Schools, museum shops and parents want a cheap kit that shows a child of eight or over how sunlight becomes motion. It is a solar powered toy spacecraft that runs on wheels. The child plugs it together, sets it in the sun and watches it drive off. The working drive should be visible, because that is the lesson. The kit is taken apart and rebuilt many times, so nothing may depend on tools, glue or batteries to buy.

The buyer is a toy maker that wants to run the kit on its own lines. It has moulding, tool making, press and wire work, printing, light electrical assembly and packing. Its suppliers deliver motors, cells, connectors, fasteners, rubber, textiles and plated parts. Price decides the sale, so piece count and handling matter more than refinement.

The toy is used dry, on smooth floors and paving, and may lie for weeks on a sunny window sill. Children lean on it, push it along by hand and press its solar panel into place.

| Need | Target or limit |
|---|---|
| Volume | 50,000 kits a year |
| Building | no tools, at most 8 loose pieces |
| Pulling any joint apart | at most 50 N |
| Size when built | at most 190 x 125 x 65 mm |
| Mass | at most 160 g |
| Drive supply | 2 V, about 0.1 W running |
| Speed in full sun, smooth floor | at least 0.2 m/s |
| Clearance underneath | at least 3 mm |
| Hand leaning on the top | 100 N |
| Hand pressing the solar panel into place | 50 N |
| Hand push-off | 0.03 N m at the driven wheels |
| Toy safety | EN 71-1 and ASTM F963 |

The designer's answer:

**What 0.1 W has to do**

At the 160 g limit the toy weighs 1.57 N. With an assumed rolling resistance of 5% it needs 0.08 N to keep moving. I want three times that, about 0.24 N, for starting and for floor joints. The hand loads are far larger: 100 N on the deck, 50 N on the panel's mount, and 0.03 N m at the wheels, which is 0.03 / 0.015 = 2 N at the tread of a 30 mm wheel.

**1. Sun straight to the motor**

A capacitor or a rechargeable cell would carry the toy through shade, but it needs a switch and more assembly. I wire one panel directly to one motor. When a hand shades the panel the toy stops, which teaches the point.

The panel is a bought 62 mm square, rated 2 V and 115 mA in full sun. The motor is a flat 300-size type that runs on 52 mA, so 2 x 0.052 = 0.10 W. The panel gives about twice that. At its full rated torque the motor draws 87 mA, which is still within the panel's current.

**2. A gear train of 9.4 to 1**

- Direct drive gives 0.53 mN m / 15 mm = 0.035 N, which does not move the toy.
- One gear pair of this ratio needs a wheel of about 94 teeth. At module 0.5 that is 47 mm across, larger than the road wheel.
- A self-locking worm would fight the child's push.

I use spur gears. A 10-tooth pinion drives 36 teeth, and a second 10-tooth pinion drives the 26-tooth axle gear through two intermediate gears: 3.6 x 2.6 = 9.36. At 75% efficiency the axle gets 0.53 x 9.36 x 0.75 = 3.7 mN m, or 0.25 N at the treads. The motor then turns at 1,240 rpm and the toy runs at 0.21 m/s. At 1,760 rpm it reaches 0.30 m/s.

**3. The motor sits 49 mm ahead of the axle**

Without the intermediate gears the motor would be 20.5 mm from the axle. The motor room reaches 29 mm behind the shaft, to hold the socket and its wires, so it would run into the axle. The 40-tooth idler and the 18-tooth transfer gear bridge the distance without changing the ratio. The transfer gear is level with the axle, so the axle slides forward into mesh.

In the push-off case the axle gear sees 30 / 6.5 = 4.6 N at the teeth. On the second 10-tooth pinion, over the idler's 2 mm face and with a form factor of 0.2, that is 4.6 / (2 x 0.5 x 0.2) = 23 MPa, where moist nylon yields at about 45 MPa. Nylon and acetal alternate, so every mesh pairs unlike plastics. Each mesh has 0.15 mm of backlash.

**4. Three wheels, laid in by a child**

Three wheels always touch the floor, so both driven wheels keep their grip, and there is one wheel fewer than on a four-wheeler. There is no steering and no differential. The wheelbase is 110 mm and the track 53 mm.

Open seats capped by the upper body would be simpler to mould. The wheels would then lift the body, and the chassis and drive would hang from its push fits. Instead each journal goes down and then forward under a hook of the chassis, which stands on its wheels before the body is fitted. Keepers on the body close the way back. Their heels stand 0.5 mm above the journals and share the load once a hook has bent.

With 100 N over the rear axle, each hook puts 50 N on the 2 mm steel rod, 4.55 mm outside the wheel's middle. That gives 50 x 4.55 / 0.785 = 290 MPa, about half the 565 MPa at which cold-drawn C45 yields. A hand over one wheel puts about 93 N on its hook, or 540 MPa. That leaves almost no margin, so stronger wire must be specified.

**5. A clear hull that plugs together**

Screws need a tool, and undercut snap beads must be stripped from the mould. I use plain friction fits whose walls spring:

- Six solid 3.2 mm pegs on the chassis enter slit posts in the body, with 0.08 mm of grip.
- Two hollow square pegs hold the canopy.
- Two hollow oval legs hold the panel carrier.

I estimate 35, 30 and 20 N to part them. Hull, canopy, carrier and wheels are transparent ABS, dyed and UV-stabilised, so the gears can be seen. Walls are mostly 1.4 to 1.8 mm.

**6. The panel stands over the tail as a wing**

The deck is curved and clears the drive case by only about 0.5 mm, so a 2.7 mm panel cannot be sunk there. A carrier 110 mm wide holds it above the tail, tilted 8 degrees. Ribs 1.6 mm thick and up to 7 mm deep lead the load into legs 32 mm apart. Two hooks with 0.7 mm barbs hold the panel.

The lead drops through the carrier's floor and enters a notch in the hull seam. There a 0.65 mm slot pinches its 0.8 mm wires, so a tug is taken before the plug. It then passes over the axle to a keyed socket on the drive case.

**Making it**

- Fourteen different plastic pieces are injection moulded. At 50,000 a year steel two-plate moulds are reasonable, and avoiding slides keeps them cheap. Everything therefore draws one way: blades through the wheel slots form the axle hooks, and windows in the carrier's floor form its barbs.
- Gears and rear wheels are gated all round the bore, to keep them round.
- The rear axle is headed from wire, knurled and tumbled, then nickel plated by a supplier. Heading raises the gear's seat and collar without turning.
- Bought: motor, panel with leads, plug, socket and three 1.5 x 10 mm steel pins.

**Putting it together**

At the factory:
1. Wire the socket to the motor, set both in the case frame, then add the motor cover and pinion.
2. Press the pins into the gear cover, add and grease the three gears, and close it with the frame.
3. Clip the drive into the chassis.
4. Press the gear and wheels on the axle.
5. Pass the plug through the carrier and snap in the panel.

By the child:
1. Lay in the rear axle and the front wheel.
2. Plug in the lead and press it into its slot.
3. Press on the body, then the canopy and the wing.

For service the same fits pull apart by hand, and the drive comes out as one unit once its two clips are bent back.

**Check against the brief**

| Target | Verdict |
|---|---|
| 50,000 a year | processes suit it; price open until the fourteen moulds, parts and assembly are costed |
| No tools, 8 pieces | met: 6 loose pieces |
| Joints at most 50 N | to be tested, new and after many rebuilds; estimates are 20 to 35 N |
| 190 x 125 x 65 mm | met: 170 x 110 x 56 mm |
| 160 g | met: 132 g is the aim, and my estimate is 139 g |
| 2 V, 0.1 W | met when cruising: 2 V x 52 mA; full rated torque takes 2 V x 87 mA = 0.17 W |
| 0.2 m/s | to be tested; by calculation 0.21 m/s at rated torque and up to 0.30 m/s under a light load |
| 3 mm clearance | met: about 3.9 mm with bearing play taken up |
| 100 N on the top | to be tested; the axle holds with the load on both hooks but needs stronger wire for a safe margin on one, the plastic hooks are unproven |
| 50 N on the panel | to be tested, with the load shared by both sides; missed at the panel's edge, where 10 x 32 / 15 = 21 N draws out the far leg |
| 0.03 N m push-off | to be tested; the teeth bear one push, repeated pushes and the press fits need a torque test |
| Toy safety, sun | to be tested to EN 71-1 and ASTM F963, also after a drop; grip and shape after weeks of heat |

These weak spots stay open:

- The push fits will not hold in a fall from a table. The kit comes apart and is plugged together again.
- The wing resists a one-sided press poorly. With 10 N of grip per leg, about 10 x 32 / 39 = 8 N down on one tip draws out the far leg. The carrier needs a rest on the deck under each side edge of the panel.
- The front hooks are the softer pair. I expect the keepers to help from about 35 N each. The stress at 50 N has to be worked out, and the 1.7 mm hooks widened if it is too high.

design.py (build123d, millimetres) builds the pieces and their assembly, and ends with product, the parts list, where each made piece names the folder of its shop programs. Its other words: bodies: what moves as one, the first standing still; joins: how the copies of a body hold; joints: a tree, each at 0 in the pose drawn; couples: gears, screws, belts and cables; rolls: how it runs on the floor; cables: drawn only; order: each copy with the way it comes from, and how far; show: about six seconds of the product at work; along: threaded on before the wire is fixed; yearly: how many are made in a year; spec: the ratings, loads, sizes and flows of such a product; drives: what moves each axis; tolerances: datums, sizes and fits that matter, by piece. Part 1 of 2:

FILE: design.py
"""Solar spacecraft: a three-wheeled plug-together toy, driven by its solar panel through a spur gear train."""

from functools import cache
from math import acos, atan2, cos, degrees, hypot, pi, radians, sin, sqrt, tan

from build123d import *

# The kit stands put together: the nose is at y = 0, the tail at y = LENGTH, and +x is the toy's left side.

# All mouldings
WALL = 1.6
DRAFT = 1
RIB_DRAFT = 0.5
GRIP, SHAFT_GRIP = 0.08, 0.03  # interference of a moulded peg, leg or rib, and of a steel shaft's plain length, across both sides
CRUSH = 0.06  # interference of steel on ribs or a knurled seat, across both sides
PRESS_BAND = [-0.06, 0.01]  # limits of the moulded bores that are pressed on the axle and the motor's shaft
SLIP = 0.1  # play of a steel part that only sits in its hole
LEAD = 0.3  # lead-in chamfer
SLIT = 1  # lets a clip or a jaw spring

# Hull outline, shared by chassis and body
LENGTH, WIDTH = 155, 86
BLUNTNESS = 3.1  # how fast the outline widens from the nose
TAIL_R = 5
SEAM_Z = 13.5
LIP_H, LIP_T, LIP_SET, LIP_PLAY = 1.2, 1.2, 1.3, 0.25  # the chassis's tongue, set in from the outline
NOTCH_W, NOTCH_H = 14, 2.6  # in the body's tail: takes a thumbnail, and lets the panel's lead out
CLEAT_SLOT, CLEAT_MOUTH = 0.65, 0.6  # the tongue rises in that notch, and pinches the lead in a slot

# Wheels and axles
WHEEL_D, WHEEL_W, TREAD_T, TREAD_R, WEB_T = 30, 5, 3, 0.6, 1.6
AXLE_Z = WHEEL_D / 2
FRONT_Y, REAR_Y, TRACK = 20, 130, 53
AXLE_D, AXLE_L = 2, 68
KNURL_L, KNURL_D, WHEEL_BORE = 4, 2.06, 1.98  # fine straight knurls under the wheels, over their crests, and the bore on them
GEAR_SEAT_D, STOP_D, STOP_L = 2.2, 3.6, 0.8  # the gear's seat, whose bore clears those knurls, and the collar that stops it
HUB_D, HUB_L, FRONT_HUB_D = 5.6, 7, 7.4  # thrust faces, width over them, root of the front hub
HUB_RELIEF = 0.8  # a rear wheel has its thrust face outside only; inside, its hub is shorter by this
SLEEVE_D, SLEEVE_L = 4.2, 8  # inner sleeve of a rear wheel, from the wheel's middle
STUB_D, STUB_L = 3.6, 7.5  # stubs of the front wheel, from the wheel's middle
HUB_CORE_D, HUB_CORE_L = 1.6, 9  # takes the lump out of the front hub, through one stub
AXLE_PLAY, STUB_PLAY, SLEEVE_PLAY = 0.2, 0.3, 0.8  # across each seat; the sleeves run clear of theirs

# Chassis
BELLY_Z, BELLY_R, BILGE_R = 4, 400, 1.8  # ground clearance, crown of the floor, radius of its edge
TUCK_SIDE, TUCK_NOSE, TUCK_TAIL = 2, 5.5, 3  # the walls lean in by this much toward the floor
SLOT_W, REAR_SLOT_L, FRONT_SLOT_L, FRONT_SLOT_Y = 7, 31, 27, 21
SEAT_L, SEAT_T, SEAT_Z, SEAT_SET = 12, 2.8, 20, 0.2  # axle seats beside the slots
HOOK_FACE, HOOK_WRAP = 1.7, 35  # a seat's hook over the journal: its width, and the degrees that it reaches past the top
SEAT_BACK = 1.5  # the least wall behind the way into a seat
RIB_T, SEAT_RIB_L, RIB_REACH = 1.4, 4.4, 20  # a rib to the wall is drawn RIB_REACH long, and ends in it
BOSSES = [(17.5, 28, 17), (31, 81, 17), (35.5, 144.5, 15)]  # x, y, height of the shoulder
BOSS_D, BOSS_CORE_D = 7.4, 4.6
PEG_D, PEG_L, PEG_LAND, PEG_TIP_D = 3.2, 7, 3, 2.6  # plain pegs on the bosses, tapered above the land that is gripped
POCKET_Z, POCKET_T, POCKET_PLAY = 15.5, 1.5, 0.25
POCKET_RIBS, PAD_L = (-6, 22), 8  # behind the motor's axis
NIP_D, NIP_X, NIP_SET = 1.4, 8, 0.17  # crush ribs; those at the ends stand further in, as the motor cover does
CLIP_X, CLIP_W, CLIP_BARB = 1.9, 3, 0.7  # a clip in each end of the pocket
CLIP_Z, CLIP_HEAD = 17.5, 2.3  # its catch
GEAR_SLOT_W, GEAR_SLOT_L, GEAR_SLOT_Y = 4, 13, 128
SPRUE_Y = 58

# Body
DECK_H, DECK_PEAK_Y, DECK_DROP = 23.5, 60, 6  # above the seam; the deck falls by DECK_DROP to the tail
DECK_T = 1.8  # thicker than WALL, to leave enough under the canopy's seat
NOSE_RISE = 14  # how fast the deck rises from the nose
FULL_NOSE, FULL_TAIL = 2.5, 4.1  # fullness of the cross-section: 2 is an ellipse
TAIL_LEAN = 6
ROOF_Z = SEAM_Z + DECK_H
POST_D, POST_RIB_T, POST_RIB_Z = 5.6, 1.5, 21
JAW_L, JAW_R = 3.5, 1.8  # a post's mouth is slit into two jaws that spring on the peg: their length and inner radius
KEEPER_T, KEEPER_L, KEEPER_RIB_T, KEEPER_RIB_L = 1.5, 5.5, 1.7, 3  # the keepers that close the axle seats
KEEPER_SET, KEEPER_GAP, RIDE = 0.25, 0.15, 0.5  # their gaps: beside the hook, behind the journal and over it
PORTS, PORT_Y, PORT_PITCH, PORT_Z = 5, 25, 13.5, 26.5  # portholes on each flank
PORT_R, PORT_L, PORT_H = 8, 19, 1  # each is the cap, PORT_H high, of a spindle of this radius and length
BLISTERS = [(19.3, 100), (28.3, 127)]  # x, y
BLISTER_L, BLISTER_R, BLISTER_H = 30, 2.4, 1.3
RECESS, RECESS_GAP = 0.4, 0.9  # the canopy's seat in the deck
GATE_PIP_Y, GATE_PIP_D = 71, 3  # the sprue's mark, under the canopy
LEG_X, LEG_Y = 16, 136.5
WELL_W, WELL_L, WELL_Z, COLLAR_T, COLLAR_Z = 7.8, 12.4, 27, 1.4, 34.6  # oval sockets: size, floor, wall and top
WELL_HOLE = 5  # in each socket's floor
LEG_W, LEG_L, LEG_WALL = WELL_W + GRIP, WELL_L - 0.1, 1.3  # the carrier's hollow oval legs, whose flanks spring in the sockets

# Canopy
CANOPY_Y, CANOPY_L, CANOPY_W, CANOPY_H, CANOPY_T = 59.5, 79, 35, 6.5, 1.4
CANOPY_POINT = 0.15  # how much blunter its front and sharper its tail are than an ellipse's
BEAK_Y, BEAK_L, BEAK_W, BEAK_H = 31, 43, 11, 5.5
FINS = [(43.5, 23.2), (56.5, 25.2)]  # y, x of the tip
FIN_L, FIN_W, FIN_H = 19, 5.2, 4.2
CANOPY_PEGS = [(29, 33.4), (85.5, 34.6)]  # y, and z of the hole's lower edge
SQUARE = 4.5  # side of a peg
SQUARE_CORE, SQUARE_CROWN, SQUARE_PLAY = 2.4, 0.2, 0.3  # it is hollow and grips with two crowned faces; lengthwise it has play
SQUARE_NOSE, SQUARE_LEAD = 0.9, 0.4  # length of its tapered end, and the lead-in of that end and of the hole

# Panel and carrier
PANEL, PANEL_T, PANEL_R, PANEL_PLAY = 62, 2.7, 2, 0.25
BUSBAR_W = 1.4
POTTING_W, POTTING_H, LEAD_PITCH = 3.4, 1.5, 4  # the epoxy that grips the panel's leads
POTTING_AT, LEAD_HOLE_W, LEAD_HOLE_L = (8.5, 13), 5.2, 9  # its place, and the hole under it, which passes the plug
TRAY_W, TRAY_L, TRAY_R, TRAY_RAMP, TRAY_DEPTH = 110, 67, 4.5, 4.5, 3
TRAY_Y, TRAY_Z, TRAY_TILT = 137, 47, 8  # middle of the panel's seat
TRAY_BELT = 1.6  # height of the tray's widest line above the seat
HOOK_W, HOOK_T, HOOK_SLIT = 8.5, 1.4, 3
HOOK_ARM, BARB_W, BARB = 9, 4, 0.7
BARB_RISE = 0.5  # a hook sinks as it opens, so its catch is chamfered to ride over the panel's edge
WINDOW_DRAFT = 3  # of the opening under a barb, where the mould's halves shut on each other
SPAR_Y, SPAR_T, SPAR_H = 4, 1.6, 7  # ribs under the panel, which lead the tray's load into the legs

# Motor: flat 300-size solar motor
MOTOR_D, MOTOR_L, SHAFT_D, SHAFT_L = 24.3, 12.8, 2, 6
MOTOR_BOSS_D, MOTOR_BOSS_L, MOTOR_TAIL_L = 6.2, 1.5, 0.5
MOTOR_HOLE_D, MOTOR_HOLE_R = 1.7, 8
SHAFT_FLAT = 1.5  # across the D of the shaft's end
TAGS, TAG_Z, TAG_L, ROTOR_D = (3, 6.5), 9, 2.5, 17

# Gear train, 9.4 to 1, greased
MODULE, PRESSURE_ANGLE, SHIFT, DEDENDUM, BACKLASH = 0.5, 20, 0.3, 1.4, 0.15
PINION_TEETH, COMPOUND_TEETH, IDLER_TEETH, TRANSFER_TEETH, AXLE_TEETH = 10, 36, 40, 18, 26
RATIO = COMPOUND_TEETH / PINION_TEETH * AXLE_TEETH / PINION_TEETH
MOTOR_Z, IDLER_Z = 19.5, 18
PIN_D, PIN_L, PIN_GAP = 1.5, 10, 0.25  # pressed home in the gear cover; their tips end that far short of the motor's face
PIN_BOSS_D, PIN_SEAT_D, PIN_FLOOR, PIN_GRIP = 3.6, 4.2, 0.9, 0.04  # bosses on the frame and in the cover; the grip of its six-sided holes
GEAR_BORE = PIN_D + 0.1
GEAR_X = -5.5  # plane of the last meshes
GEAR_HUB_D, GEAR_HUB_L, GEAR_FLOAT, AXLE_HUB_D = 3.6, 5, 0.2, 4.6
PINION_X, COMPOUND_SET, IDLER_SET = -9, 0.3, 0.4  # keep the idler clear of the compound gear's wheel
PINION_W, COMPOUND_W, IDLER_W, TRANSFER_W, AXLE_GEAR_W = 5, 1.5, 2, 2.6, 3

# Drive case: sizes along x, and lengths behind the motor's axis
CASE_T, CASE_R, CASE_CORNER = 1.25, 13.5, 2.5
COVER_X, DIVIDER_X, CASE_SEAM_X = -11.5, -3.2, 3.7
MOTOR_X = DIVIDER_X + CASE_T
CASE_PLAY = 0.3  # round the socket, the clips, the motor's pips and its tail
CASE_END_X = MOTOR_X + MOTOR_L + CASE_PLAY + CASE_T
PIN_X = MOTOR_X - PIN_GAP - PIN_L
PILOT_PLAY = 0.05  # round the motor's front boss
MOTOR_RIB_U, MOTOR_RIB_T, MOTOR_PAD_D = 6, 1.3, 10  # ribs that grip the motor's can, and the ring that bears on its back
BOSS_H = 0.3  # thrust bosses on the divider
HUB_X = DIVIDER_X - BOSS_H - GEAR_FLOAT - GEAR_HUB_L
MOTOR_ROOM_L, GEAR_ROOM_L, CASE_SLOPE = 29, 41.5, 7
CASE_PEG_D, CASE_PEG_L, CASE_HEX, CASE_BOSS_D = 1.8, 2.5, 1.7, 4.4  # the covers' pegs and their six-sided holes
CASE_PEGS_FRONT = [(-10.6, -10.6), (-10.6, 10.6)]
MOTOR_COVER_PEGS = CASE_PEGS_FRONT + [(26.1, -10.6), (17, 10.6)]
GEAR_COVER_PEGS = CASE_PEGS_FRONT + [(38.6, 4.9)]
MESH_WINDOW = 10

PLUG_W, PLUG_H, PLUG_L, PLUG_IN, POLE_PITCH = 4.2, 3.2, 6, 3.5, 1.25
SOCKET_W, SOCKET_H, SOCKET_L, SOCKET_OUT, SOCKET_Z = 5.8, 5, 6, 2.5, 25.5
FLANGE, FLANGE_GAP, SOCKET_PIN_L = 0.8, 1.5, 2
WIRE_D, LEAD_BOW = 0.8, 10  # the slack of the panel's lead stands in a bow behind the tail, under the wing


def ahead_of(shaft, z, teeth):
    """The (y, z) of the shaft at height z that meshes with the given one; teeth: of both gears together."""
    return shaft[0] - sqrt((MODULE * teeth / 2) ** 2 - (z - shaft[1]) ** 2), z


AXLE_AT = (REAR_Y, AXLE_Z)
TRANSFER_AT = ahead_of(AXLE_AT, AXLE_Z, AXLE_TEETH + TRANSFER_TEETH)
IDLER_AT = ahead_of(TRANSFER_AT, IDLER_Z, TRANSFER_TEETH + IDLER_TEETH)
COMPOUND_AT = ahead_of(IDLER_AT, MOTOR_Z, IDLER_TEETH + PINION_TEETH)
MOTOR_AT = ahead_of(COMPOUND_AT, MOTOR_Z, COMPOUND_TEETH + PINION_TEETH)
MOTOR_Y = MOTOR_AT[0]
PINS = [(y - MOTOR_Y, z - MOTOR_Z) for y, z in (COMPOUND_AT, IDLER_AT, TRANSFER_AT)]
SOCKET_Y = MOTOR_Y + MOTOR_ROOM_L
TRAY = Location((0, TRAY_Y - LEG_Y, TRAY_Z - WELL_Z), (TRAY_TILT, 0, 0))  # the panel's seat, from the legs' feet
SIDES = (1, -1)


# ---------------------------------------------------------------- hull forms

def level(z):
    return Plane.XY.offset(z)


def both_sides(*lefts):
    return [*lefts, *[left.mirror(Plane.YZ) for left in lefts]]


def hanging(z):
    """A sketch plane that looks down, for what hangs from above; x is mirrored."""
    return Plane((0, 0, z), x_dir=(-1, 0, 0), z_dir=(0, 0, -1))


def half_width(y, side=0, nose=0):
    return (WIDTH / 2 - side) * sqrt(1 - ((LENGTH - y) / (LENGTH - nose)) ** BLUNTNESS)


def deck_height(y, inset=0):
    ridge = DECK_H - DECK_DROP * ((y - DECK_PEAK_Y) / (LENGTH - DECK_PEAK_Y)) ** 2
    return (ridge - inset) * sqrt(1 - ((LENGTH - y) / (LENGTH - inset)) ** NOSE_RISE)


def fullness(y):
    return FULL_NOSE + (FULL_TAIL - FULL_NOSE) * y / LENGTH


def deck_z(x, y):
    return SEAM_Z + deck_height(y) * (1 - (abs(x) / half_width(y)) ** fullness(y)) ** (1 / fullness(y))


def flank_x(y, z):
    rise = z - SEAM_Z
    return half_width(y) * (1 - (rise / deck_height(y)) ** fullness(y)) ** (1 / fullness(y)) - rise * tan(radians(DRAFT))


def stations(nose, count):
    """Places along the hull that lie about evenly on its skin: close together at the nose."""
    bend, run = 14, LENGTH - nose
    last = sqrt(run * (run + 2 * bend))
    return [nose + hypot(bend, 1.5 + (last - 1.5) * (k / (count - 1)) ** 1.25) - bend for k in range(count)]


def outline(z, side=0, nose=None, tail=None):
    """The hull's plan at height z, set in at the sides, the nose and the tail."""
    nose, tail = side if nose is None else nose, side if tail is None else tail
    flank = [(half_width(y, side, nose), y) for y in stations(nose, 20)[1:]]
    with BuildSketch(level(z)) as plan:
        with BuildLine():
            Spline(*flank[::-1], (0, nose), *[(-x, y) for x, y in flank])
            Line(flank[-1], (-flank[-1][0], LENGTH))
        make_face()
        if tail:
            with Locations((0, LENGTH - tail)):
                Rectangle(2 * WIDTH, LENGTH, align=(Align.CENTER, Align.MIN), mode=Mode.SUBTRACT)
        fillet(plan.vertices().sort_by(Axis.Y)[-2:], TAIL_R - side / 2)
    return plan.sketch


def arch(y, half, base, high, full):
    """A cross-section at y that stands on z = base and leans in from there by the draft."""
    steps, lean = 16, min(tan(radians(DRAFT)) * high / half, 0.2)
    points = []
    for k in range(steps + 1):
        c, s = cos(pi * k / steps), abs(sin(pi * k / steps))
        r = (abs(c) ** full + s ** full) ** (-1 / full)
        points.append(Vector(half * r * c * (1 - lean * r * s), y, base + high * r * s))
    ends = [Vector(-lean * half, 0, way * high) * (pi / steps) for way in SIDES]
    bow = Edge.make_spline(points, ends, parameters=list(range(steps + 1)), scale=False)
    return Wire([bow, Edge.make_line(points[-1], points[0])])


@cache
def deck_form(inset=0):
    """The body as a smooth solid on the seam, that much under its skin."""
    rows = [(y, half_width(y, inset, inset), SEAM_Z, deck_height(y, inset), fullness(y)) for y in stations(inset, 26)]
    stern = Plane((0, LENGTH - inset - 0.01, SEAM_Z), x_dir=(1, 0, 0), z_dir=(0, cos(radians(TAIL_LEAN)), sin(radians(TAIL_LEAN))))
    with BuildPart() as form:
        add(Solid.make_loft([arch(*row) for row in rows]))
        split(bisect_by=stern, keep=Keep.BOTTOM)
        fillet(form.faces().sort_by(Axis.Y)[-1].edges().sort_by(SortBy.LENGTH)[-1], TAIL_R - inset)
    return form.part


def pod_rows(length, point=0):
    """Places along an oval pod, with how full it is there; point blunts the front and sharpens the tail."""
    turns = [0.08 + (pi - 0.16) * k / 14 for k in range(15)]
    return [(-length / 2 * cos(t), sin(t) ** (1 - point * cos(t))) for t in turns]


def oval(z, width, length, x=0, y=0):
    with BuildSketch(level(z)) as sketch:
        with Locations((x, y)):
            Ellipse(width / 2, length / 2)
    return sketch.sketch


def oval_cone(z0, z1, width, length, draft, x=0, y=0):
    """An oval column that has its size at z0 and widens toward z1 by the draft."""
    grow = 2 * abs(z1 - z0) * tan(radians(draft))
    with BuildPart() as column:
        loft([oval(z0, width, length, x, y), oval(z1, width + grow, length + grow, x, y)], ruled=True)
    return column.part


def turned(*points):
    """A round solid about z from its half section (r, z)."""
    with BuildPart() as solid:
        with BuildSketch(Plane.XZ):
            Polygon(*points, align=None)
        revolve(axis=Axis.Z)
    return solid.part


def bore(d, z0, z1):
    """A through hole with a lead-in at both ends."""
    r = d / 2
    return turned((0, z0), (r + LEAD, z0), (r, z0 + LEAD), (r, z1 - LEAD), (r + LEAD, z1), (0, z1))


def flared_hole(d, depth):
    """A hole with a lead-in at its mouth only, from z = 0 upward."""
    r = d / 2
    return turned((0, 0), (r + LEAD, 0), (r, LEAD), (r, depth), (0, depth))


def hex_hole(across, depth):
    """A six-sided hole with a lead-in, from z = 0 upward: its flats are ribs that a round peg crushes."""
    with BuildPart() as hole:
        with BuildSketch():
            RegularPolygon(across / 2, 6, major_radius=False)
        extrude(amount=depth)
        add(turned((0, 0), (across / 2 + LEAD, 0), (0, across / 2 + LEAD)))
    return hole.part


def coring(d, depth):
    """A drafted hole that takes the lump out of a pillar, from z = 0 upward."""
    return turned((0, 0), (d / 2, 0), (d / 2 - depth * tan(radians(DRAFT)), depth), (0, depth))


def peg(d, length):
    return turned((0, 0), (d / 2, 0), (d / 2, length - LEAD), (d / 2 - LEAD, length), (0, length))


# ---------------------------------------------------------------- chassis

@cache
def tray_form(depth=0, rim=0):
    """The chassis as a smooth solid under the seam, that deep under its skin, and set in further at the rim."""
    with BuildPart() as form:
        loft([outline(BELLY_Z - 0.5, depth + TUCK_SIDE, depth + TUCK_NOSE, depth + TUCK_TAIL), outline(SEAM_Z, rim or depth)], ruled=True)
        with Locations((0, LENGTH / 2, BELLY_Z + BELLY_R)):
            Cylinder(BELLY_R - depth, 2 * LENGTH, rotation=(90, 0, 0), mode=Mode.INTERSECT)
        belly = max(form.faces().filter_by(GeomType.CYLINDER), key=lambda face: face.area)
        fillet(belly.edges(), max(BILGE_R - depth, 0.8))
    return form.part


def boss_core(top, grow=0):
    """The hollow of a chassis boss, cored from below."""
    r = BOSS_CORE_D / 2 + grow
    return turned((0, 0), (r + 0.1, 0), (r - 0.3, top - WALL + grow), (0, top - WALL + grow))


def hull_peg():
    """A solid peg on z = 0, with a chamfer in its root."""
    r, tip = PEG_D / 2, PEG_TIP_D / 2
    return turned((0, 0), (r + 0.2, 0), (r, 0.2), (r, PEG_LAND), (tip, PEG_L - LEAD), (tip - LEAD, PEG_L), (0, PEG_L))


# Seats and keepers are drawn on the ground under a wheel's middle, for its left side.
SEAT_OFF = SLOT_W / 2 + SEAT_SET + SEAT_T / 2  # from a wheel's middle to its seats
HOOK_OFF = SLOT_W / 2 + SEAT_SET + HOOK_FACE  # and to the outer face of their hooks
HOOK_SIDE = Plane((HOOK_OFF, 0, AXLE_Z), z_dir=(cos(radians(DRAFT)), 0, sin(radians(DRAFT))))
JOURNALS = [(0, FRONT_Y, STUB_D, STUB_PLAY), (TRACK / 2, REAR_Y, AXLE_D, AXLE_PLAY)]  # x and y of the wheel, its journal, the play
SEATS = [(SEAT_OFF, FRONT_Y, 1), (TRACK / 2 + SEAT_OFF, REAR_Y, 1), (TRACK / 2 - SEAT_OFF, REAR_Y, -1)]  # x, y, the side of the seat's rib


def bayonet(journal, play):
    """A journal goes down behind the hook's lip and forward under it: the hook's radius, the lip's y, the way's back wall and its floor."""
    r = (journal + play) / 2
    lip = r * sin(radians(HOOK_WRAP))
    return r, lip, lip + 2 * r, AXLE_Z + r * cos(radians(HOOK_WRAP)) - 2 * r


def seat_wall(x, back):
    """A wall that stands on the floor at x from the toy's middle, long enough for a way that ends at back."""
    foot = BELLY_Z + WALL / 2 + x ** 2 / (2 * BELLY_R)
    with BuildPart() as wall:
        with BuildSketch(level(foot)):
            with Locations((0, -SEAT_L / 2)):
                Rectangle(SEAT_T, SEAT_L / 2 + max(SEAT_L / 2, back + SEAT_BACK), align=(Align.CENTER, Align.MIN))
        extrude(amount=SEAT_Z - foot, taper=RIB_DRAFT)
    return wall.part


def seat_way(front, back, floor, ramp, corner=0):
    """A way down through a seat, with a flared mouth, a ramp at its back that leads the journal forward, and a round corner in front."""
    neck, flare = SEAT_Z - 0.8, 0.5
    with BuildPart() as way:
        with BuildSketch(Plane.YZ) as section:
            Polygon((front, floor), (back - ramp, floor), (back, floor + ramp), (back + 0.05, neck), (back + flare, SEAT_Z),
                    (front - flare, SEAT_Z), (front - 0.06, neck), align=None)
            if corner:
                fillet(section.vertices().group_by(Axis.Y)[0].sort_by(Axis.X)[0], corner)
        extrude(amount=SLOT_W + SEAT_T, both=True)
    return way.part


def hook_seat(x, journal, play):
    """Next to the wheel a hook bears the toy on the journal."""
    r, lip, back, floor = bayonet(journal, play)
    ramp = back - lip - 2 * r * tan(pi / 8)
    with BuildPart() as cradle:
        add(seat_way(-r, back, floor, ramp, journal / 2))
        split(bisect_by=HOOK_SIDE, keep=Keep.TOP)
    with BuildPart() as seat:
        with Locations((SEAT_OFF, 0)):
            add(seat_wall(x + SEAT_OFF, back))
        add([seat_way(lip, back, floor, ramp), cradle.part], mode=Mode.SUBTRACT)
    return seat.part


def hook_relief(journal, play):
    """The room under a hook, open to the wheel's slot: a blade of the mould comes up through it and forms the bearing.."""
    r, lip, _, floor = bayonet(journal, play)
    low, lean = BELLY_Z - 1, (AXLE_Z - BELLY_Z) * tan(radians(DRAFT))
    with BuildPart() as relief:
        with BuildSketch(Plane.YZ.offset(SLOT_W / 2 - 1)):
            with BuildLine():
                ThreePointArc((-r, AXLE_Z), (0, AXLE_Z + r), (lip, floor + 2 * r))
                Polyline((lip, floor + 2 * r), (lip + lean, low), (-r - lean, low), (-r, AXLE_Z))
            make_face()
        extrude(amount=2 * SEAT_T, dir=(1, 0, 0))
        split(bisect_by=HOOK_SIDE, keep=Keep.BOTTOM)
    return relief.part


def hook_reliefs():
    return both_sides(*[hook_relief(journal, play).moved(Location((x, y))) for x, y, journal, play in JOURNALS])


def guide_seat():
    """Inside a rear wheel: an open seat that guides the sleeve down and runs clear of it."""
    r, lip, *_ = bayonet(AXLE_D, AXLE_PLAY)
    half = (SLEEVE_D + SLEEVE_PLAY) / 2
    back = half + lip + r
    with BuildPart() as seat:
        add(seat_wall(TRACK / 2 - SEAT_OFF, back))
        add(seat_way(-half, back, AXLE_Z - half - LEAD, half, SLEEVE_D / 2), mode=Mode.SUBTRACT)
    return seat.part


def cleat():
    """The tongue, raised in the body's notch."""
    with BuildPart() as tab:
        with BuildSketch(level(SEAM_Z)):
            with Locations((0, LENGTH - LIP_SET - LIP_T / 2)):
                Rectangle(NOTCH_W - 2, LIP_T)
        extrude(amount=NOTCH_H - LEAD)
    return tab.part


def cleat_slot():
    """It takes the lead's two wires one over the other, in line with the plug."""
    half, top = CLEAT_SLOT / 2, NOTCH_H - LEAD
    with BuildPart() as slot:
        with BuildSketch(Plane.XZ.offset(-LENGTH)):
            with Locations((CASE_SEAM_X, SEAM_Z)):
                Polygon((-half, 0), (half, 0), (half, top - CLEAT_MOUTH), (half + CLEAT_MOUTH, top), (-half - CLEAT_MOUTH, top), (-half, top - CLEAT_MOUTH), align=None)
        extrude(amount=2 * (LIP_SET + LIP_T))
    return slot.part


def clip_place(end):
    """On the ground under the motor room's rear (1) or front (-1) wall, with x away from the case."""
    return Location((CLIP_X, SOCKET_Y if end > 0 else MOTOR_Y - CASE_R, 0), (0, 0, 90 * end))


def clip():
    """The head of a clip, which carries on from the pocket's wall; the slits and the window trim it."""
    back, top = POCKET_PLAY + POCKET_T - 0.15, CLIP_Z + CLIP_HEAD
    with BuildPart() as hook:
        with BuildSketch(Plane.XZ):
            Polygon((0.1, BELLY_Z + WALL), (back + 0.05, BELLY_Z + WALL), (back - 0.1, top), (0.5, top),
                    (-CLIP_BARB, CLIP_Z + 0.3), (-CLIP_BARB, CLIP_Z), (0.1, CLIP_Z), align=None)
        extrude(amount=CLIP_W / 2 + 0.1, both=True)
    return hook.part


def clip_window():
    """The way through the floor by which the mould forms a clip's catch."""
    with BuildPart() as window:
        for z, face, width, length in ((BELLY_Z - 1, POCKET_PLAY + 0.2, 2.2, CLIP_W + 1.2), (CLIP_Z, POCKET_PLAY + 0.05, 1.3, CLIP_W + 0.4)):
            with BuildSketch(level(z)):
                with Locations((face, 0)):
                    Rectangle(width, length, align=(Align.MAX, Align.CENTER))
        loft(ruled=True)
    return window.part


def drive_pocket():
    """The low wall round the drive case: six ribs place the case and keep its covers shut, and two clips hold it down."""
    foot, pad, front = BELLY_Z + WALL - 0.4, MOTOR_Z - CASE_R, MOTOR_Y - CASE_R
    middle = ((COVER_X + CASE_END_X) / 2, (front + SOCKET_Y) / 2)
    width, length = CASE_END_X - COVER_X + 2 * POCKET_PLAY, SOCKET_Y - front + 2 * POCKET_PLAY
    with BuildPart() as pocket:
        with BuildSketch(level(foot)):
            with Locations(middle):
                Rectangle(width + 2 * POCKET_T, length + 2 * POCKET_T)
        extrude(amount=POCKET_Z - foot, taper=RIB_DRAFT)
        with BuildSketch(hanging(POCKET_Z)):
            with Locations((-middle[0], middle[1])):
                Rectangle(width + 0.2, length + 0.2)
            with Locations((-COVER_X + POCKET_PLAY + 0.1, SOCKET_Y)):  # gap for the gear room
                Rectangle(MOTOR_X - COVER_X + 2, 5, align=(Align.MAX, Align.MIN))
        extrude(amount=POCKET_Z - foot, taper=RIB_DRAFT, mode=Mode.SUBTRACT)
        with BuildSketch(level(foot)):  # pads under the case
            with Locations([(middle[0], MOTOR_Y + dy) for dy in POCKET_RIBS]):
                Rectangle(width + POCKET_T, PAD_L)
        extrude(amount=pad - foot)
        add([clip().moved(clip_place(end)) for end in SIDES])
        with BuildSketch(hanging(CLIP_Z + CLIP_HEAD)):  # slits that free the clips
            with Locations([(way * (CLIP_W + SLIT + 0.1) / 2 - CLIP_X, middle[1]) for way in SIDES]):
                Rectangle(SLIT + 0.3, 2 * length)
        extrude(amount=CLIP_Z + CLIP_HEAD - pad - 0.2, taper=RIB_DRAFT, mode=Mode.SUBTRACT)
        nip = (NIP_D - GRIP) / 2
        flanks = [(x, MOTOR_Y + dy, foot) for x in (COVER_X - nip, CASE_END_X + nip) for dy in POCKET_RIBS]
        with Locations(flanks + [(NIP_X, y, foot) for y in (front - nip + NIP_SET, SOCKET_Y + nip - NIP_SET)]):
            add(peg(NIP_D, POCKET_Z - foot - 0.5))
    return pocket.part


def make_chassis():
    with BuildPart() as ribs:
        with BuildSketch(level(BELLY_Z)):
            with Locations([(side * (x + (RIB_REACH + BOSS_CORE_D) / 2), y) for x, y, _ in BOSSES for side in SIDES]):
                Rectangle(RIB_REACH, RIB_T)
        extrude(amount=SEAM_Z - BELLY_Z - 1, taper=RIB_DRAFT)
        with BuildSketch(level(BELLY_Z)):
            with Locations([(side * (x + way * SEAT_RIB_L / 2), y) for x, y, way in SEATS for side in SIDES]):
                Rectangle(SEAT_RIB_L, RIB_T)
        extrude(amount=AXLE_Z - SLEEVE_D - BELLY_Z, taper=RIB_DRAFT)
        for x, y, top in BOSSES:
            with Locations([(side * x, y) for side in SIDES]):
                add(turned((0, BELLY_Z), (BOSS_D / 2, BELLY_Z), (BOSS_D / 2 - 0.3, SEAM_Z - 0.5), (0, SEAM_Z - 0.5)))
        add(tray_form(WALL / 2), mode=Mode.INTERSECT)
        for x, y, top in BOSSES:
            with Locations([(side * x, y) for side in SIDES]):
                add(turned((0, SEAM_Z - 0.5), (BOSS_D / 2 - 0.3, SEAM_Z - 0.5), (BOSS_D / 2 - 0.45, top), (0, top)))
            with Locations([(side * x, y, top) for side in SIDES]):
                add(hull_peg())
    with BuildPart() as chassis:
        add(tray_form())
        extrude(outline(SEAM_Z, LIP_SET), amount=LIP_H)
        add(tray_form(WALL, LIP_SET + LIP_T), mode=Mode.SUBTRACT)
        extrude(outline(SEAM_Z, LIP_SET + LIP_T), amount=LIP_H, mode=Mode.SUBTRACT)
        add(cleat())
        add(cleat_slot(), mode=Mode.SUBTRACT)
        hooks = [hook_seat(x, journal, play).moved(Location((x, y))) for x, y, journal, play in JOURNALS]
        add([ribs.part, drive_pocket(), *both_sides(*hooks, guide_seat().moved(Location((TRACK / 2 - SEAT_OFF, REAR_Y))))])
        add(hook_reliefs(), mode=Mode.SUBTRACT)
        add([clip_window().moved(clip_place(end)) for end in SIDES], mode=Mode.SUBTRACT)
        add([boss_core(top).moved(Location((side * x, y))) for x, y, top in BOSSES for side in SIDES], mode=Mode.SUBTRACT)
        with BuildSketch():
            with Locations([(side * TRACK / 2, REAR_Y) for side in SIDES]):
                Rectangle(SLOT_W, REAR_SLOT_L)
            with Locations((0, FRONT_SLOT_Y)):
                Rectangle(SLOT_W, FRONT_SLOT_L)
            with Locations((GEAR_X, GEAR_SLOT_Y)):
                Rectangle(GEAR_SLOT_W, GEAR_SLOT_L)
        extrude(amount=BELLY_Z + 4, mode=Mode.SUBTRACT)
    return chassis.part


# ---------------------------------------------------------------- body and canopy

def spindle(radius, length):
    """An oval of revolution along y; its seam is underneath."""
    with BuildPart() as solid:
        with BuildSketch(Plane.YZ):
            Ellipse(length / 2, radius)
            split(bisect_by=Plane.XZ)
        revolve(axis=Axis.Y)
    return solid.part


def porthole(y):
    """A round lens on the left flank."""
    at = Vector(flank_x(y, PORT_Z), y, PORT_Z)
    along = Vector(flank_x(y + 0.5, PORT_Z) - flank_x(y - 0.5, PORT_Z), 1, 0)
    up = Vector(flank_x(y, PORT_Z + 0.5) - flank_x(y, PORT_Z - 0.5), 0, 1)
    middle = at - along.cross(up).normalized() * (PORT_R - PORT_H)
    with BuildPart() as lens:
        add(spindle(PORT_R, PORT_L))
        split(bisect_by=Plane.XY, keep=Keep.TOP)
        # Under its widest line it runs out into the flank along the draw
        add(oval_cone(0, SEAM_Z + 2 * LIP_H - middle.Z, 2 * PORT_R, PORT_L, DRAFT))
    return lens.part.moved(Location(middle, (0, 0, -degrees(atan2(along.X, along.Y)))))


def blister(x, y, hollow=False):
    """A slim blister on the left of the deck, or the groove under it that keeps the wall even."""
    sunk, slim = (BLISTER_H + DECK_T / 2 + 0.1, 0.7) if hollow else (0, 1)
    slope = degrees(atan2(deck_z(x, y + 8) - deck_z(x, y - 8), 16))
    return spindle(BLISTER_R * slim, BLISTER_L * slim).moved(Location((x, y, deck_z(x, y) + BLISTER_H - BLISTER_R * slim - sunk), (slope, 0, 0)))


def canopy_plan():
    """The outline of the canopy's seat."""
    flank = [(CANOPY_W / 2 * full + RECESS_GAP * full, CANOPY_Y + dy * (1 + 2 * RECESS_GAP / CANOPY_L)) for dy, full in pod_rows(CANOPY_L, CANOPY_POINT)[1:-1]]
    end = CANOPY_L / 2 + RECESS_GAP
    with BuildSketch(level(SEAM_Z + 5)) as plan:
        with BuildLine():
            Spline((0, CANOPY_Y - end), *flank, (0, CANOPY_Y + end), *[(-x, y) for x, y in flank[::-1]], periodic=True)
        make_face()
        with Locations((0, BEAK_Y)):
            Ellipse(BEAK_W / 2 + RECESS_GAP, BEAK_L / 2 + RECESS_GAP)
        with Locations([(side * (tip - FIN_L / 2), y) for y, tip in FINS for side in SIDES]):
            Ellipse(FIN_L / 2 + RECESS_GAP, FIN_W / 2 + RECESS_GAP)
    return plan.sketch


def socket_well(side, grow=0):
    """A plain oval socket with a flared mouth."""
    width, length = WELL_W + 2 * grow, WELL_L + 2 * grow
    neck = COLLAR_Z - LEAD
    draft, flare = 2 * (neck - WELL_Z) * tan(radians(RIB_DRAFT)), 4 * LEAD
    with BuildPart() as well:
        loft([oval(z, width + wider, length + wider, side * LEG_X, LEG_Y) for z, wider in ((WELL_Z - grow, 0), (neck, draft), (COLLAR_Z + LEAD, draft + flare))], ruled=True)
    return well.part


def post_bore(depth):
    """From z = 0 upward: a hole of two arcs with a lead-in, slit at its mouth. It grips the peg across the toy and has play along it.."""
    narrow, off = (depth - PEG_LAND) * tan(radians(RIB_DRAFT)), JAW_R - (PEG_D - GRIP) / 2
    arc = turned((0, 0), (JAW_R + 1.5 * LEAD, 0), (JAW_R, 1.5 * LEAD), (JAW_R, PEG_LAND), (JAW_R - narrow, depth), (0, depth))
    with BuildPart() as hole:
        add(arc.moved(Location((off, 0))))
        add(arc.moved(Location((-off, 0), (0, 0, 180))), mode=Mode.INTERSECT)
        with BuildSketch():
            Rectangle(SLIT + 0.1, 2 * POST_D)
        extrude(amount=JAW_L, taper=RIB_DRAFT)
    return hole.part


KEEPER_OFF = HOOK_OFF + KEEPER_SET + KEEPER_T / 2  # from a wheel's middle to its keepers


def keeper(journal, play):
    """A plate in a seat's cradle. Its toe shuts the way behind the journal; its heel meets the journal only when a heavy load bends the hook."""
    r, _, back, _ = bayonet(journal, play)
    front, toe, rear, heel = KEEPER_GAP - r, journal / 2 + KEEPER_GAP, back - KEEPER_GAP, AXLE_Z + journal / 2 + RIDE
    tip, bar, half = AXLE_Z - 0.6, min(front - 0.1, rear - KEEPER_L), KEEPER_T / 2
    lean = (ROOF_Z - tip) * tan(radians(RIB_DRAFT))
    with BuildPart() as plate:
        with BuildSketch(Plane.YZ):
            Polygon((bar - lean, ROOF_Z), (bar, POST_RIB_Z), (front - 0.05, POST_RIB_Z - 0.5), (front, heel), (toe, heel), (toe, tip + LEAD),
                    (toe + LEAD, tip), (rear - 0.7, tip), (rear, tip + 0.7), (rear + lean, ROOF_Z), align=None)
        extrude(amount=KEEPER_T, both=True)
        with BuildSketch(Plane.XZ):
            Polygon((-half, tip), (half, tip), (half + lean, ROOF_Z), (-half - lean, ROOF_Z), align=None)
        extrude(amount=SEAT_L, both=True, mode=Mode.INTERSECT)
    return plate.part


def square_hole(y, edge):
    """For a peg of the canopy, with a lead-in that follows the deck's slope."""
    width, length = SQUARE - GRIP, SQUARE + SQUARE_PLAY
    slope = degrees(atan2(deck_z(0, y + 2) - deck_z(0, y - 2), 4))
    mouth = Plane(Location((0, y, deck_z(0, y) - RECESS), (slope, 0, 0)))
    with BuildPart() as hole:
        for out in (-LEAD, 2 * SQUARE_LEAD):
            with BuildSketch(mouth.offset(out - SQUARE_LEAD)):
                Rectangle(width + 2 * out, length + 2 * out)
        loft(ruled=True)
        with BuildSketch(level(edge - 1)):
            with Locations((0, y)):
                Rectangle(width, length)
        extrude(amount=ROOF_Z - edge + 1)
    return hole.part


def tail_notch():
    with BuildPart() as notch:
        with BuildSketch(Plane.XZ.offset(-LENGTH - 1)):
            with Locations((0, SEAM_Z)):
                RectangleRounded(NOTCH_W, 2 * NOTCH_H, 1)
        extrude(amount=2 * (LIP_SET + LIP_T))
    return notch.part


def make_body():
    with BuildPart() as inner:
        for x, y, top in BOSSES:
            r = POST_D / 2
            with Locations([(side * x, y) for side in SIDES]):
                add(turned((0, top), (r, top), (r + (ROOF_Z - top) * tan(radians(RIB_DRAFT)), ROOF_Z), (0, ROOF_Z)))
        add(both_sides(*[keeper(journal, play).moved(Location((x + KEEPER_OFF, y))) for x, y, journal, play in JOURNALS]))
        # Ribs from the posts and the rear keepers to the wall, and short ones on the front keepers
        with BuildSketch(hanging(ROOF_Z)):
            with Locations([(side * (x + RIB_REACH / 2), y) for x, y, _ in BOSSES for side in SIDES]):
                Rectangle(RIB_REACH, POST_RIB_T)
            with Locations([(side * (TRACK / 2 + KEEPER_OFF + RIB_REACH / 2), REAR_Y) for side in SIDES]):
                Rectangle(RIB_REACH, KEEPER_RIB_T)
            with Locations([(side * (KEEPER_OFF + KEEPER_RIB_L / 2), FRONT_Y) for side in SIDES]):
                Rectangle(KEEPER_RIB_L, KEEPER_RIB_T)
        extrude(amount=ROOF_Z - POST_RIB_Z, taper=RIB_DRAFT)
        with BuildSketch(hanging(ROOF_Z)):  # a web over the front wheel joins its two keepers
            with Locations((0, FRONT_Y)):
                Rectangle(2 * KEEPER_OFF, POST_RIB_T)
        extrude(amount=ROOF_Z - WHEEL_D - 1, taper=RIB_DRAFT)
        for x, y, top in BOSSES:
            with Locations([(side * x, y, top) for side in SIDES]):
                add(post_bore(ROOF_Z - top), mode=Mode.SUBTRACT)
        for y, edge in CANOPY_PEGS:  # a flat pad under each square hole gives the peg a longer grip
            with BuildSketch(level(edge)):
                with Locations((0, y)):
                    RectangleRounded(SQUARE + 2.2, SQUARE + 2.2, 1)
            extrude(amount=DECK_T)
        for side in SIDES:
            add(oval_cone(WELL_Z - WALL, ROOF_Z, WELL_W + 2 * COLLAR_T - 0.3, WELL_L + 2 * COLLAR_T - 0.3, DRAFT, side * LEG_X, LEG_Y))
        add(deck_form(1), mode=Mode.INTERSECT)
    with BuildPart() as collars:
        for side in SIDES:
            extrude(oval(WELL_Z, WELL_W + 2 * COLLAR_T, WELL_L + 2 * COLLAR_T, side * LEG_X, LEG_Y), amount=COLLAR_Z - WELL_Z)
        fillet(collars.edges().group_by(Axis.Z)[-1], 0.5)
    with BuildPart() as recess:
        extrude(canopy_plan(), amount=DECK_H)
        add(deck_form(RECESS), mode=Mode.SUBTRACT)
    with BuildPart() as body:
        add(deck_form())
        ports = [porthole(PORT_Y + k * PORT_PITCH) for k in range(PORTS)]
        for lump in ports + [blister(x, y) for x, y in BLISTERS]:
            add(both_sides(lump))
        add(collars.part)
        add(recess.part, mode=Mode.SUBTRACT)
        with BuildSketch(level(ROOF_Z - 1)):
            with Locations((0, GATE_PIP_Y)):
                Circle(GATE_PIP_D / 2)
        extrude(amount=1)
        add(deck_form(DECK_T), mode=Mode.SUBTRACT)
        add(both_sides(*[blister(x, y, hollow=True) for x, y in BLISTERS]), mode=Mode.SUBTRACT)
        extrude(outline(SEAM_Z, LIP_SET - LIP_PLAY), amount=LIP_H + LIP_PLAY, mode=Mode.SUBTRACT)
        add(tail_notch(), mode=Mode.SUBTRACT)
        add(inner.part)
        add([socket_well(side) for side in SIDES] + [square_hole(y, edge) for y, edge in CANOPY_PEGS], mode=Mode.SUBTRACT)
        with BuildSketch(level(WELL_Z - WALL)):
            with Locations([(side * LEG_X, LEG_Y) for side in SIDES]):
                RectangleRounded(WELL_HOLE, WELL_HOLE + 1, 1)
        extrude(amount=WALL, mode=Mode.SUBTRACT)
    return body.part


def pod(y, length, width, height, point, inset=0):
    """A half oval pod that lies along the deck's middle, that much under its own skin."""
    rows = []
    for dy, full in pod_rows(length - 2 * inset, point):
        half = (width / 2 - inset) * full
        base = deck_z(half, y + dy) - RECESS - 0.5 - inset / 4
        rows.append((y + dy, half, base, deck_z(0, y + dy) - base + (height - inset) * full - RECESS - inset / 4 - 0.6 * (1 - full) * bool(inset), 2))
    return Solid.make_loft([arch(*row) for row in rows])


def fin(y, tip):
    """A left fin: a half oval pod that runs down the deck's shoulder."""
    rows = []
    for dx, full in pod_rows(FIN_L):
        x = tip - FIN_L / 2 + dx
        rows.append((-x, FIN_W / 2 * full, deck_z(x, y) - RECESS - 0.6, 0.8 + FIN_H * full, 2))
    return Solid.make_loft([arch(*row) for row in rows]).moved(Location((0, y, 0), (0, 0, 90)))


def dome(inset=0):
    return pod(CANOPY_Y, CANOPY_L, CANOPY_W, CANOPY_H, CANOPY_POINT, inset)


def beak(inset=0):
    return pod(BEAK_Y, BEAK_L, BEAK_W, BEAK_H, 0, inset)


def canopy_skin():
    with BuildPart() as skin:
        add([dome(), beak(), *both_sides(*[fin(y, tip) for y, tip in FINS])])
    return skin.part


def canopy_peg(y, edge, roof):
    """A hollow square peg with a tapered end; at the top it ends inside the wall of the pod over it."""
    deck, end = deck_z(0, y), edge - LEAD - SQUARE_NOSE
    steps = [(end, -SQUARE_LEAD), (edge - LEAD, 0), (deck - RECESS, 0), (deck + 2 * CANOPY_H, 2 * CANOPY_H * tan(radians(DRAFT)))]
    with BuildPart() as post:
        for z, grow in steps:
            half = SQUARE / 2 + grow
            corner = half - SQUARE_CROWN
            with BuildSketch(level(z)):
                with BuildLine():
                    for side in SIDES:
                        ThreePointArc((side * corner, y - half), (side * half, y), (side * corner, y + half))
                        Line((-corner, y + side * half), (corner, y + side * half))
                make_face()
        loft(ruled=True)
        with BuildSketch(level(end)):
            with Locations((0, y)):
                Rectangle(SQUARE_CORE, SQUARE_CORE)
        extrude(amount=DECK_H, taper=RIB_DRAFT, mode=Mode.SUBTRACT)
        with BuildPart(mode=Mode.SUBTRACT):  # what would stand out of the roof
            with Locations((0, y, deck + 1)):
                Box(2 * SQUARE, 2 * SQUARE, DECK_H, align=(Align.CENTER, Align.CENTER, Align.MIN))
            add(roof, mode=Mode.SUBTRACT)
    return post.part


def canopy_pegs():
    return [canopy_peg(y, edge, roof(CANOPY_T / 2)) for (y, edge), roof in zip(CANOPY_PEGS, (beak, dome))]


def canopy_seat():
    """The deck as the canopy's rim follows it, just clear of the recess."""
    return deck_form(RECESS - 0.05)


def make_canopy():
    with BuildPart() as canopy:
        add(canopy_skin())
        add([dome(CANOPY_T), beak(CANOPY_T)], mode=Mode.SUBTRACT)
        add(canopy_seat(), mode=Mode.SUBTRACT)
        add(canopy_pegs())
    return canopy.part


# ---------------------------------------------------------------- carrier and panel

def tray_loft(*layers):
    """A solid on the panel's seat through rounded rectangles (height, width, length, radius)."""
    with BuildPart() as solid:
        for height, *sizes in layers:
            with BuildSketch(Plane(TRAY).offset(height)):
                RectangleRounded(*sizes)
        loft(ruled=True)
    return solid.part


def tray_room(grow=0):
    """The hollow of the tray. Its walls lean out further than the tray is tilted, so that they draw along the legs."""
    lean = 2 * TRAY_DEPTH * tan(radians(TRAY_TILT + 2))
    length, width = PANEL + 2 * PANEL_PLAY + 2 * grow, TRAY_W - 2 * TRAY_RAMP - 3 + 2 * grow
    return tray_loft((-grow, width, length, 2), (TRAY_DEPTH, width + 2 * TRAY_RAMP - 1, length + lean, TRAY_R - 1.7))


LEG_H = TRAY_Z - WELL_Z + 2  # as drawn, before the tray's floor trims them


def leg(side):
    """A plain oval leg with a pointed foot."""
    point, slope = 3 * LEAD, 2 * tan(radians(RIB_DRAFT))
    with BuildPart() as column:
        loft([oval(z, LEG_W + wider, LEG_L + wider, side * LEG_X) for z, wider in ((0, -point), (point, point * slope), (LEG_H, LEG_H * slope))], ruled=True)
    return column.part


def leg_bore(side, grow=0):
    return oval_cone(0, LEG_H, LEG_W - 2 * LEG_WALL + 2 * grow, LEG_L - 2 * LEG_WALL + 2 * grow, RIB_DRAFT, side * LEG_X)


def spars():
    """Two ribs along the span and one along the chord through each leg. They are deepest at the legs, and run out under the panel's edges."""
    with BuildPart() as ribs:
        with BuildSketch(hanging(LEG_H + SPAR_H)):
            with Locations([(0, way * SPAR_Y) for way in SIDES]):
                Rectangle(TRAY_W, SPAR_T)
            with Locations([(side * LEG_X, 0) for side in SIDES]):
                Rectangle(SPAR_T, TRAY_L)
        extrude(amount=LEG_H, taper=RIB_DRAFT)
        add(tray_loft((-WALL - SPAR_H, 2 * LEG_X + LEG_W + 2, LEG_L + 4, 1), (-WALL / 2, PANEL + 4, PANEL, 1)), mode=Mode.INTERSECT)
    return ribs.part


def hook_plane(way):
    """Through the middle of the panel's seat: x runs out to the rear (1) or front (-1) hook, and y up."""
    seat = Plane(TRAY)
    return Plane(seat.origin, x_dir=seat.y_dir * way, z_dir=(way, 0, 0))


BARB_TIP = PANEL / 2 - BARB
CATCH = [(BARB_TIP, TRAY_DEPTH + BARB_RISE), (BARB_TIP + BARB_RISE, TRAY_DEPTH)]  # the chamfer under a barb


def hook_window(way):
    """The opening under a barb, along the legs, through which the mould forms the catch."""
    nose = Plane(TRAY).from_local_coords((0, way * (BARB_TIP - 0.3), TRAY_DEPTH + 2 * BARB_RISE))
    with BuildPart() as window:
        for z, wider in ((nose.Z, 0), (0, 2 * nose.Z * tan(radians(WINDOW_DRAFT)))):
            with BuildSketch(level(z)):
                with Locations((0, nose.Y + way * 2.5)):
                    Rectangle(BARB_W + wider, 5 + wider)
        loft(ruled=True)
        with BuildSketch(hook_plane(way)):
            Polygon((0, -TRAY_Z), (TRAY_L, -TRAY_Z), (TRAY_L, TRAY_DEPTH), *CATCH[::-1], (0, TRAY_DEPTH + BARB_RISE), align=None)
        extrude(amount=BARB_W, both=True, mode=Mode.INTERSECT)
    return window.part


def make_carrier():
    """Its origin lies between the feet of the legs."""
    seat = Plane(TRAY)
    rim_in, rim_out = PANEL / 2 + PANEL_PLAY + TRAY_DEPTH * tan(radians(TRAY_TILT + 2)), TRAY_L / 2 - 0.35
    with BuildPart() as legs:
        add([leg(side) for side in SIDES])
        split(bisect_by=seat.offset(-WALL / 2), keep=Keep.BOTTOM)
    with BuildPart() as carrier:
        add(tray_loft((-WALL, TRAY_W - 2 * TRAY_RAMP, TRAY_L - 1.5, TRAY_R - 1), (TRAY_BELT, TRAY_W, TRAY_L, TRAY_R), (TRAY_DEPTH, TRAY_W - 0.2, 2 * rim_out, TRAY_R - 0.2)))
        add(tray_room(), mode=Mode.SUBTRACT)
        rim = carrier.faces().filter_by(seat).sort_by(Axis(seat.origin, seat.z_dir))[-1]
        fillet(rim.outer_wire().edges(), 0.8)
        with BuildSketch(seat):  # ribs that keep the panel in the middle
            with Locations([(side * (PANEL / 2 + PANEL_PLAY + 0.5), 0) for side in SIDES]):
                Rectangle(1, PANEL + 2)
        extrude(amount=TRAY_BELT)
        add([legs.part, spars()])
        add([leg_bore(side) for side in SIDES], mode=Mode.SUBTRACT)
        with BuildSketch():  # the panel's lead and plug go down through the floor
            with Locations(tuple(seat.from_local_coords(POTTING_AT))[:2]):
                RectangleRounded(LEAD_HOLE_W, LEAD_HOLE_L, 1.5)
        extrude(amount=TRAY_Z, mode=Mode.SUBTRACT)
        for way in SIDES:
            # A snap hook between two slits, on an arm cut from the floor
            across, top = hook_plane(way), TRAY_DEPTH + HOOK_T
            with BuildSketch(across):
                Polygon((rim_in, TRAY_DEPTH - 0.7), (rim_out + 0.15, TRAY_DEPTH - 0.7), (rim_out - 0.35, top), (rim_in + 0.4, top), (rim_in, TRAY_DEPTH), align=None)
            extrude(amount=HOOK_W / 2, both=True)
            with BuildSketch(across):
                Polygon(*CATCH, (rim_in + 0.5, TRAY_DEPTH), (rim_in + 0.5, top), (BARB_TIP + 0.8, top), align=None)
            extrude(amount=BARB_W / 2, both=True)
            add(hook_window(way), mode=Mode.SUBTRACT)
            with BuildSketch():
                with Locations([(side * (HOOK_W + HOOK_SLIT) / 2, TRAY_Y - LEG_Y + way * TRAY_L / 2) for side in SIDES]):
                    SlotOverall(2 * HOOK_ARM, HOOK_SLIT, rotation=90)
            extrude(amount=TRAY_Z, mode=Mode.SUBTRACT)
    return carrier.part


PADS = [(POTTING_AT[0], POTTING_AT[1] + way * LEAD_PITCH / 2) for way in SIDES]

def make_panel():
    """Cells in series under epoxy, on a glass-epoxy backing; its two leads are soldered on and potted."""
    with BuildPart() as panel:
        with BuildSketch():
            RectangleRounded(PANEL, PANEL, PANEL_R)
        extrude(amount=PANEL_T)
        fillet(panel.edges().group_by(Axis.Z)[-1], 0.3)
        with BuildSketch():
            with Locations(POTTING_AT):
                SlotCenterToCenter(LEAD_PITCH, POTTING_W, rotation=90)
        extrude(amount=-POTTING_H)
        fillet(panel.edges().group_by(Axis.Z)[0], POTTING_H / 2)
    return panel.part


def make_busbar():
    """The tinned ribbon that joins the cells."""
    with BuildPart() as ribbon:
        Box(PANEL - 4, BUSBAR_W, 0.15, align=(Align.CENTER, Align.CENTER, Align.MIN))
    return ribbon.part


# ---------------------------------------------------------------- wheels and axle

def wheel_disc():
    """Tread and web; the tread is widest near its outer edge, where the mould parts."""
    r, half, web = WHEEL_D / 2, WHEEL_W / 2, WEB_T / 2
    inner, taper = r - TREAD_T, WHEEL_W * tan(radians(DRAFT))
    with BuildPart() as disc:
        with BuildSketch(Plane.XZ) as section:
            Polygon((0, -web), (inner, -web), (inner + 0.3, -half), (r - taper, -half), (r, half), (inner + 0.3, half), (inner, web), (0, web), align=None)
            fillet(section.vertices().filter_by(lambda corner: corner.X > 1), TREAD_R)
        revolve(axis=Axis.Z)
    return disc.part


def make_rear_wheel():
    """The sleeve, at -z, faces the middle of the toy. It slips over the knurl, and only the thick hub grips."""
    hub, sleeve, half = HUB_D / 2, SLEEVE_D / 2, HUB_L / 2
    inner, tight, free = HUB_RELIEF - half, WHEEL_BORE / 2, (KNURL_D + CRUSH) / 2
    with BuildPart() as wheel:
        add(wheel_disc())
        add(turned((0, -SLEEVE_L), (sleeve - 0.05, -SLEEVE_L), (sleeve, inner), (hub - 0.1, inner), (hub, 0), (hub - 0.1, half), (0, half)))
        add(turned((0, -SLEEVE_L), (free + LEAD, -SLEEVE_L), (free + 0.05, LEAD - SLEEVE_L), (free, inner - LEAD), (tight, inner),
                   (tight, half), (0, half)), mode=Mode.SUBTRACT)
    return wheel.part


def make_front_wheel():
    root, stub, half = FRONT_HUB_D / 2, STUB_D / 2, HUB_L / 2
    with BuildPart() as wheel:
        add(wheel_disc())
        with BuildSketch(Plane.XZ):  # a coned hub, a thrust face and a stub on each side
            Polygon((0, 0), (root, 0), (root, WEB_T / 2), (HUB_D / 2, half), (stub, half), (stub - 0.03, STUB_L - LEAD), (stub - LEAD, STUB_L), (0, STUB_L), align=None)
            mirror(about=Plane.XZ)
        revolve(axis=Axis.Z)
        with Locations((0, 0, -STUB_L)):
            add(coring(HUB_CORE_D, HUB_CORE_L), mode=Mode.SUBTRACT)
    return wheel.part


def axle_blank():
    """Half section (r, z) of the headed wire: pointed ends, and the gear's seat and collar upset near its middle."""
    r, seat, collar, end = AXLE_D / 2, GEAR_SEAT_D / 2, STOP_D / 2, AXLE_L / 2
    start, stop = GEAR_X - GEAR_HUB_L / 2, GEAR_X + GEAR_HUB_L / 2
    return [(0, -end), (r - LEAD, -end), (r, LEAD - end), (r, start), (seat, start + LEAD), (seat, stop), (collar, stop),
            (collar, stop + STOP_L), (r, stop + STOP_L), (r, end - LEAD), (r - LEAD, end), (0, end)]


def make_axle():
    """Hard-drawn wire."""
    with BuildPart() as axle:
        add(turned(*axle_blank()))
        # Its three straight knurls are drawn as plain bands
        with Locations([(0, 0, side * TRACK / 2) for side in SIDES]):
            Cylinder(KNURL_D / 2, KNURL_L)
    return axle.part


# ---------------------------------------------------------------- gears
# Each goes on its shaft with its lower end, z = 0, which has the lead-in.

def involute(angle):
    return tan(angle) - angle


def spur(teeth, z):
    """The outline of an involute gear at height z, with a tooth on +x. Small gears are shifted out, their mates in."""
    shift = SHIFT if teeth < 20 else -SHIFT
    pitch, pressure = MODULE * teeth / 2, radians(PRESSURE_ANGLE)
    base, root = pitch * cos(pressure), pitch - MODULE * (DEDENDUM - shift)
    tip = pitch + MODULE * (1 + shift - 0.1 * (shift > 0))
    half = (pi / 2 + 2 * shift * tan(pressure)) / teeth - BACKLASH / (4 * pitch) + involute(pressure)
    start = max(base, root)

    def flank(r, way, k):
        turn = 2 * pi * k / teeth + way * (half - involute(acos(base / max(r, base))))
        return Vector(r * cos(turn), r * sin(turn), z)

    edges = []
    for k in range(teeth):
        for way in SIDES:
            edges.append(Edge.make_three_point_arc(*[flank(r, way, k) for r in (start, (start + tip) / 2, tip)]))
            if root < base:
                edges.append(Edge.make_line(flank(root, way, k), flank(start, way, k)))
        edges.append(Edge.make_line(flank(tip, -1, k), flank(tip, 1, k)))
        edges.append(Edge.make_line(flank(root, 1, k), flank(root, -1, k + 1)))
    return Face(Wire(edges))


def gear_hub(d):
    with BuildPart() as hub:
        Cylinder(d / 2, GEAR_HUB_L, align=(Align.CENTER, Align.CENTER, Align.MIN))
    return hub.part


MESH_Z = GEAR_X - HUB_X  # the plane of the last meshes, from the outer end of a hub


def make_pinion():
    with BuildPart() as pinion:
        extrude(spur(PINION_TEETH, 0), amount=PINION_W, dir=(0, 0, 1))
        with BuildSketch():  # D bore
            Circle((SHAFT_D - SHAFT_GRIP) / 2)
            split(bisect_by=Plane.YZ.offset(SHAFT_FLAT - (SHAFT_D + SHAFT_GRIP) / 2), keep=Keep.BOTTOM)
        extrude(amount=PINION_W, mode=Mode.SUBTRACT)
        chamfer(pinion.faces().sort_by(Axis.Z)[0].inner_wires()[0].edges(), LEAD)
    return pinion.part


def make_compound_gear():
    with BuildPart() as gear:
        add(gear_hub(GEAR_HUB_D))
        extrude(spur(COMPOUND_TEETH, COMPOUND_SET), amount=COMPOUND_W, dir=(0, 0, 1))
        extrude(spur(PINION_TEETH, COMPOUND_SET + COMPOUND_W), amount=GEAR_HUB_L - COMPOUND_SET - COMPOUND_W, dir=(0, 0, 1))
        add(flared_hole(GEAR_BORE, GEAR_HUB_L), mode=Mode.SUBTRACT)
    return gear.part


def plain_gear(teeth, width, middle, hub_d, bore_d):
    with BuildPart() as gear:
        add(gear_hub(hub_d))
        extrude(spur(teeth, middle - width / 2), amount=width, dir=(0, 0, 1))
        add(flared_hole(bore_d, GEAR_HUB_L), mode=Mode.SUBTRACT)
    return gear.part


def make_idler():
    return plain_gear(IDLER_TEETH, IDLER_W, MESH_Z + IDLER_SET, GEAR_HUB_D, GEAR_BORE)


def make_transfer_gear():
    return plain_gear(TRANSFER_TEETH, TRANSFER_W, MESH_Z, GEAR_HUB_D, GEAR_BORE)


def make_axle_gear():
    return plain_gear(AXLE_TEETH, AXLE_GEAR_W, GEAR_HUB_L / 2, AXLE_HUB_D, GEAR_SEAT_D - CRUSH)


def make_gear_pin():
    with BuildPart() as pin:
        Cylinder(PIN_D / 2, PIN_L, align=(Align.CENTER, Align.CENTER, Align.MIN))
        chamfer(pin.edges().filter_by(GeomType.CIRCLE), PIN_D / 10)
    return pin.part


# ---------------------------------------------------------------- drive case
# Its pieces are drawn about the motor's axis: x toward the tail, y up, z to the toy's left.

def gear_room(z, inset=0, pillars=()):
    r, end = CASE_R, GEAR_ROOM_L
    with BuildSketch() as room:
        Polygon((-r, -r), (end, -r), (end, r - CASE_SLOPE), (MOTOR_ROOM_L, r), (-r, r), align=None)
        fillet(room.vertices().filter_by(lambda corner: corner.X != MOTOR_ROOM_L), CASE_CORNER)
        if inset:
            offset(amount=-inset)
        if pillars:
            with Locations(pillars):
                Circle(CASE_BOSS_D / 2, mode=Mode.SUBTRACT)
    return room.sketch.moved(Location((0, 0, z)))


def motor_room(z, inset=0, pillars=()):
    with BuildSketch(level(z)) as room:
        with Locations(((MOTOR_ROOM_L - CASE_R) / 2, 0)):
            RectangleRounded(MOTOR_ROOM_L + CASE_R - 2 * inset, 2 * (CASE_R - inset), CASE_CORNER - inset + 0.5)
        if pillars:
            with Locations(pillars):
                Circle(CASE_BOSS_D / 2, mode=Mode.SUBTRACT)
    return room.sketch


def drawn(sketch, depth):
    """A sketch raised along z (or sunk, if depth is negative), narrowing by the draft."""
    with BuildPart() as solid:
        extrude(sketch, amount=abs(depth), dir=(0, 0, 1), taper=DRAFT)
    return solid.part if depth > 0 else solid.part.mirror(level(sketch.center().Z))


def socket_notch():
    with BuildPart() as notch:
        with Locations((MOTOR_ROOM_L, SOCKET_Z - MOTOR_Z, CASE_SEAM_X)):
            Box(3 * CASE_T, SOCKET_H + CASE_PLAY, SOCKET_W + CASE_PLAY)
    return notch.part


def clip_notches():
    """In the frame's end walls, open to the seam: the chassis's clips catch over their lower edges."""
    with BuildPart() as notches:
        with Locations([(u, CLIP_Z + CLIP_HEAD / 2 - MOTOR_Z, CLIP_X - CLIP_W / 2 - CASE_PLAY) for u in (-CASE_R, MOTOR_ROOM_L)]):
            Box(3 * CASE_T, CLIP_HEAD + CASE_PLAY, 2 * CLIP_W, align=(Align.CENTER, Align.CENTER, Align.MIN))
    return notches.part
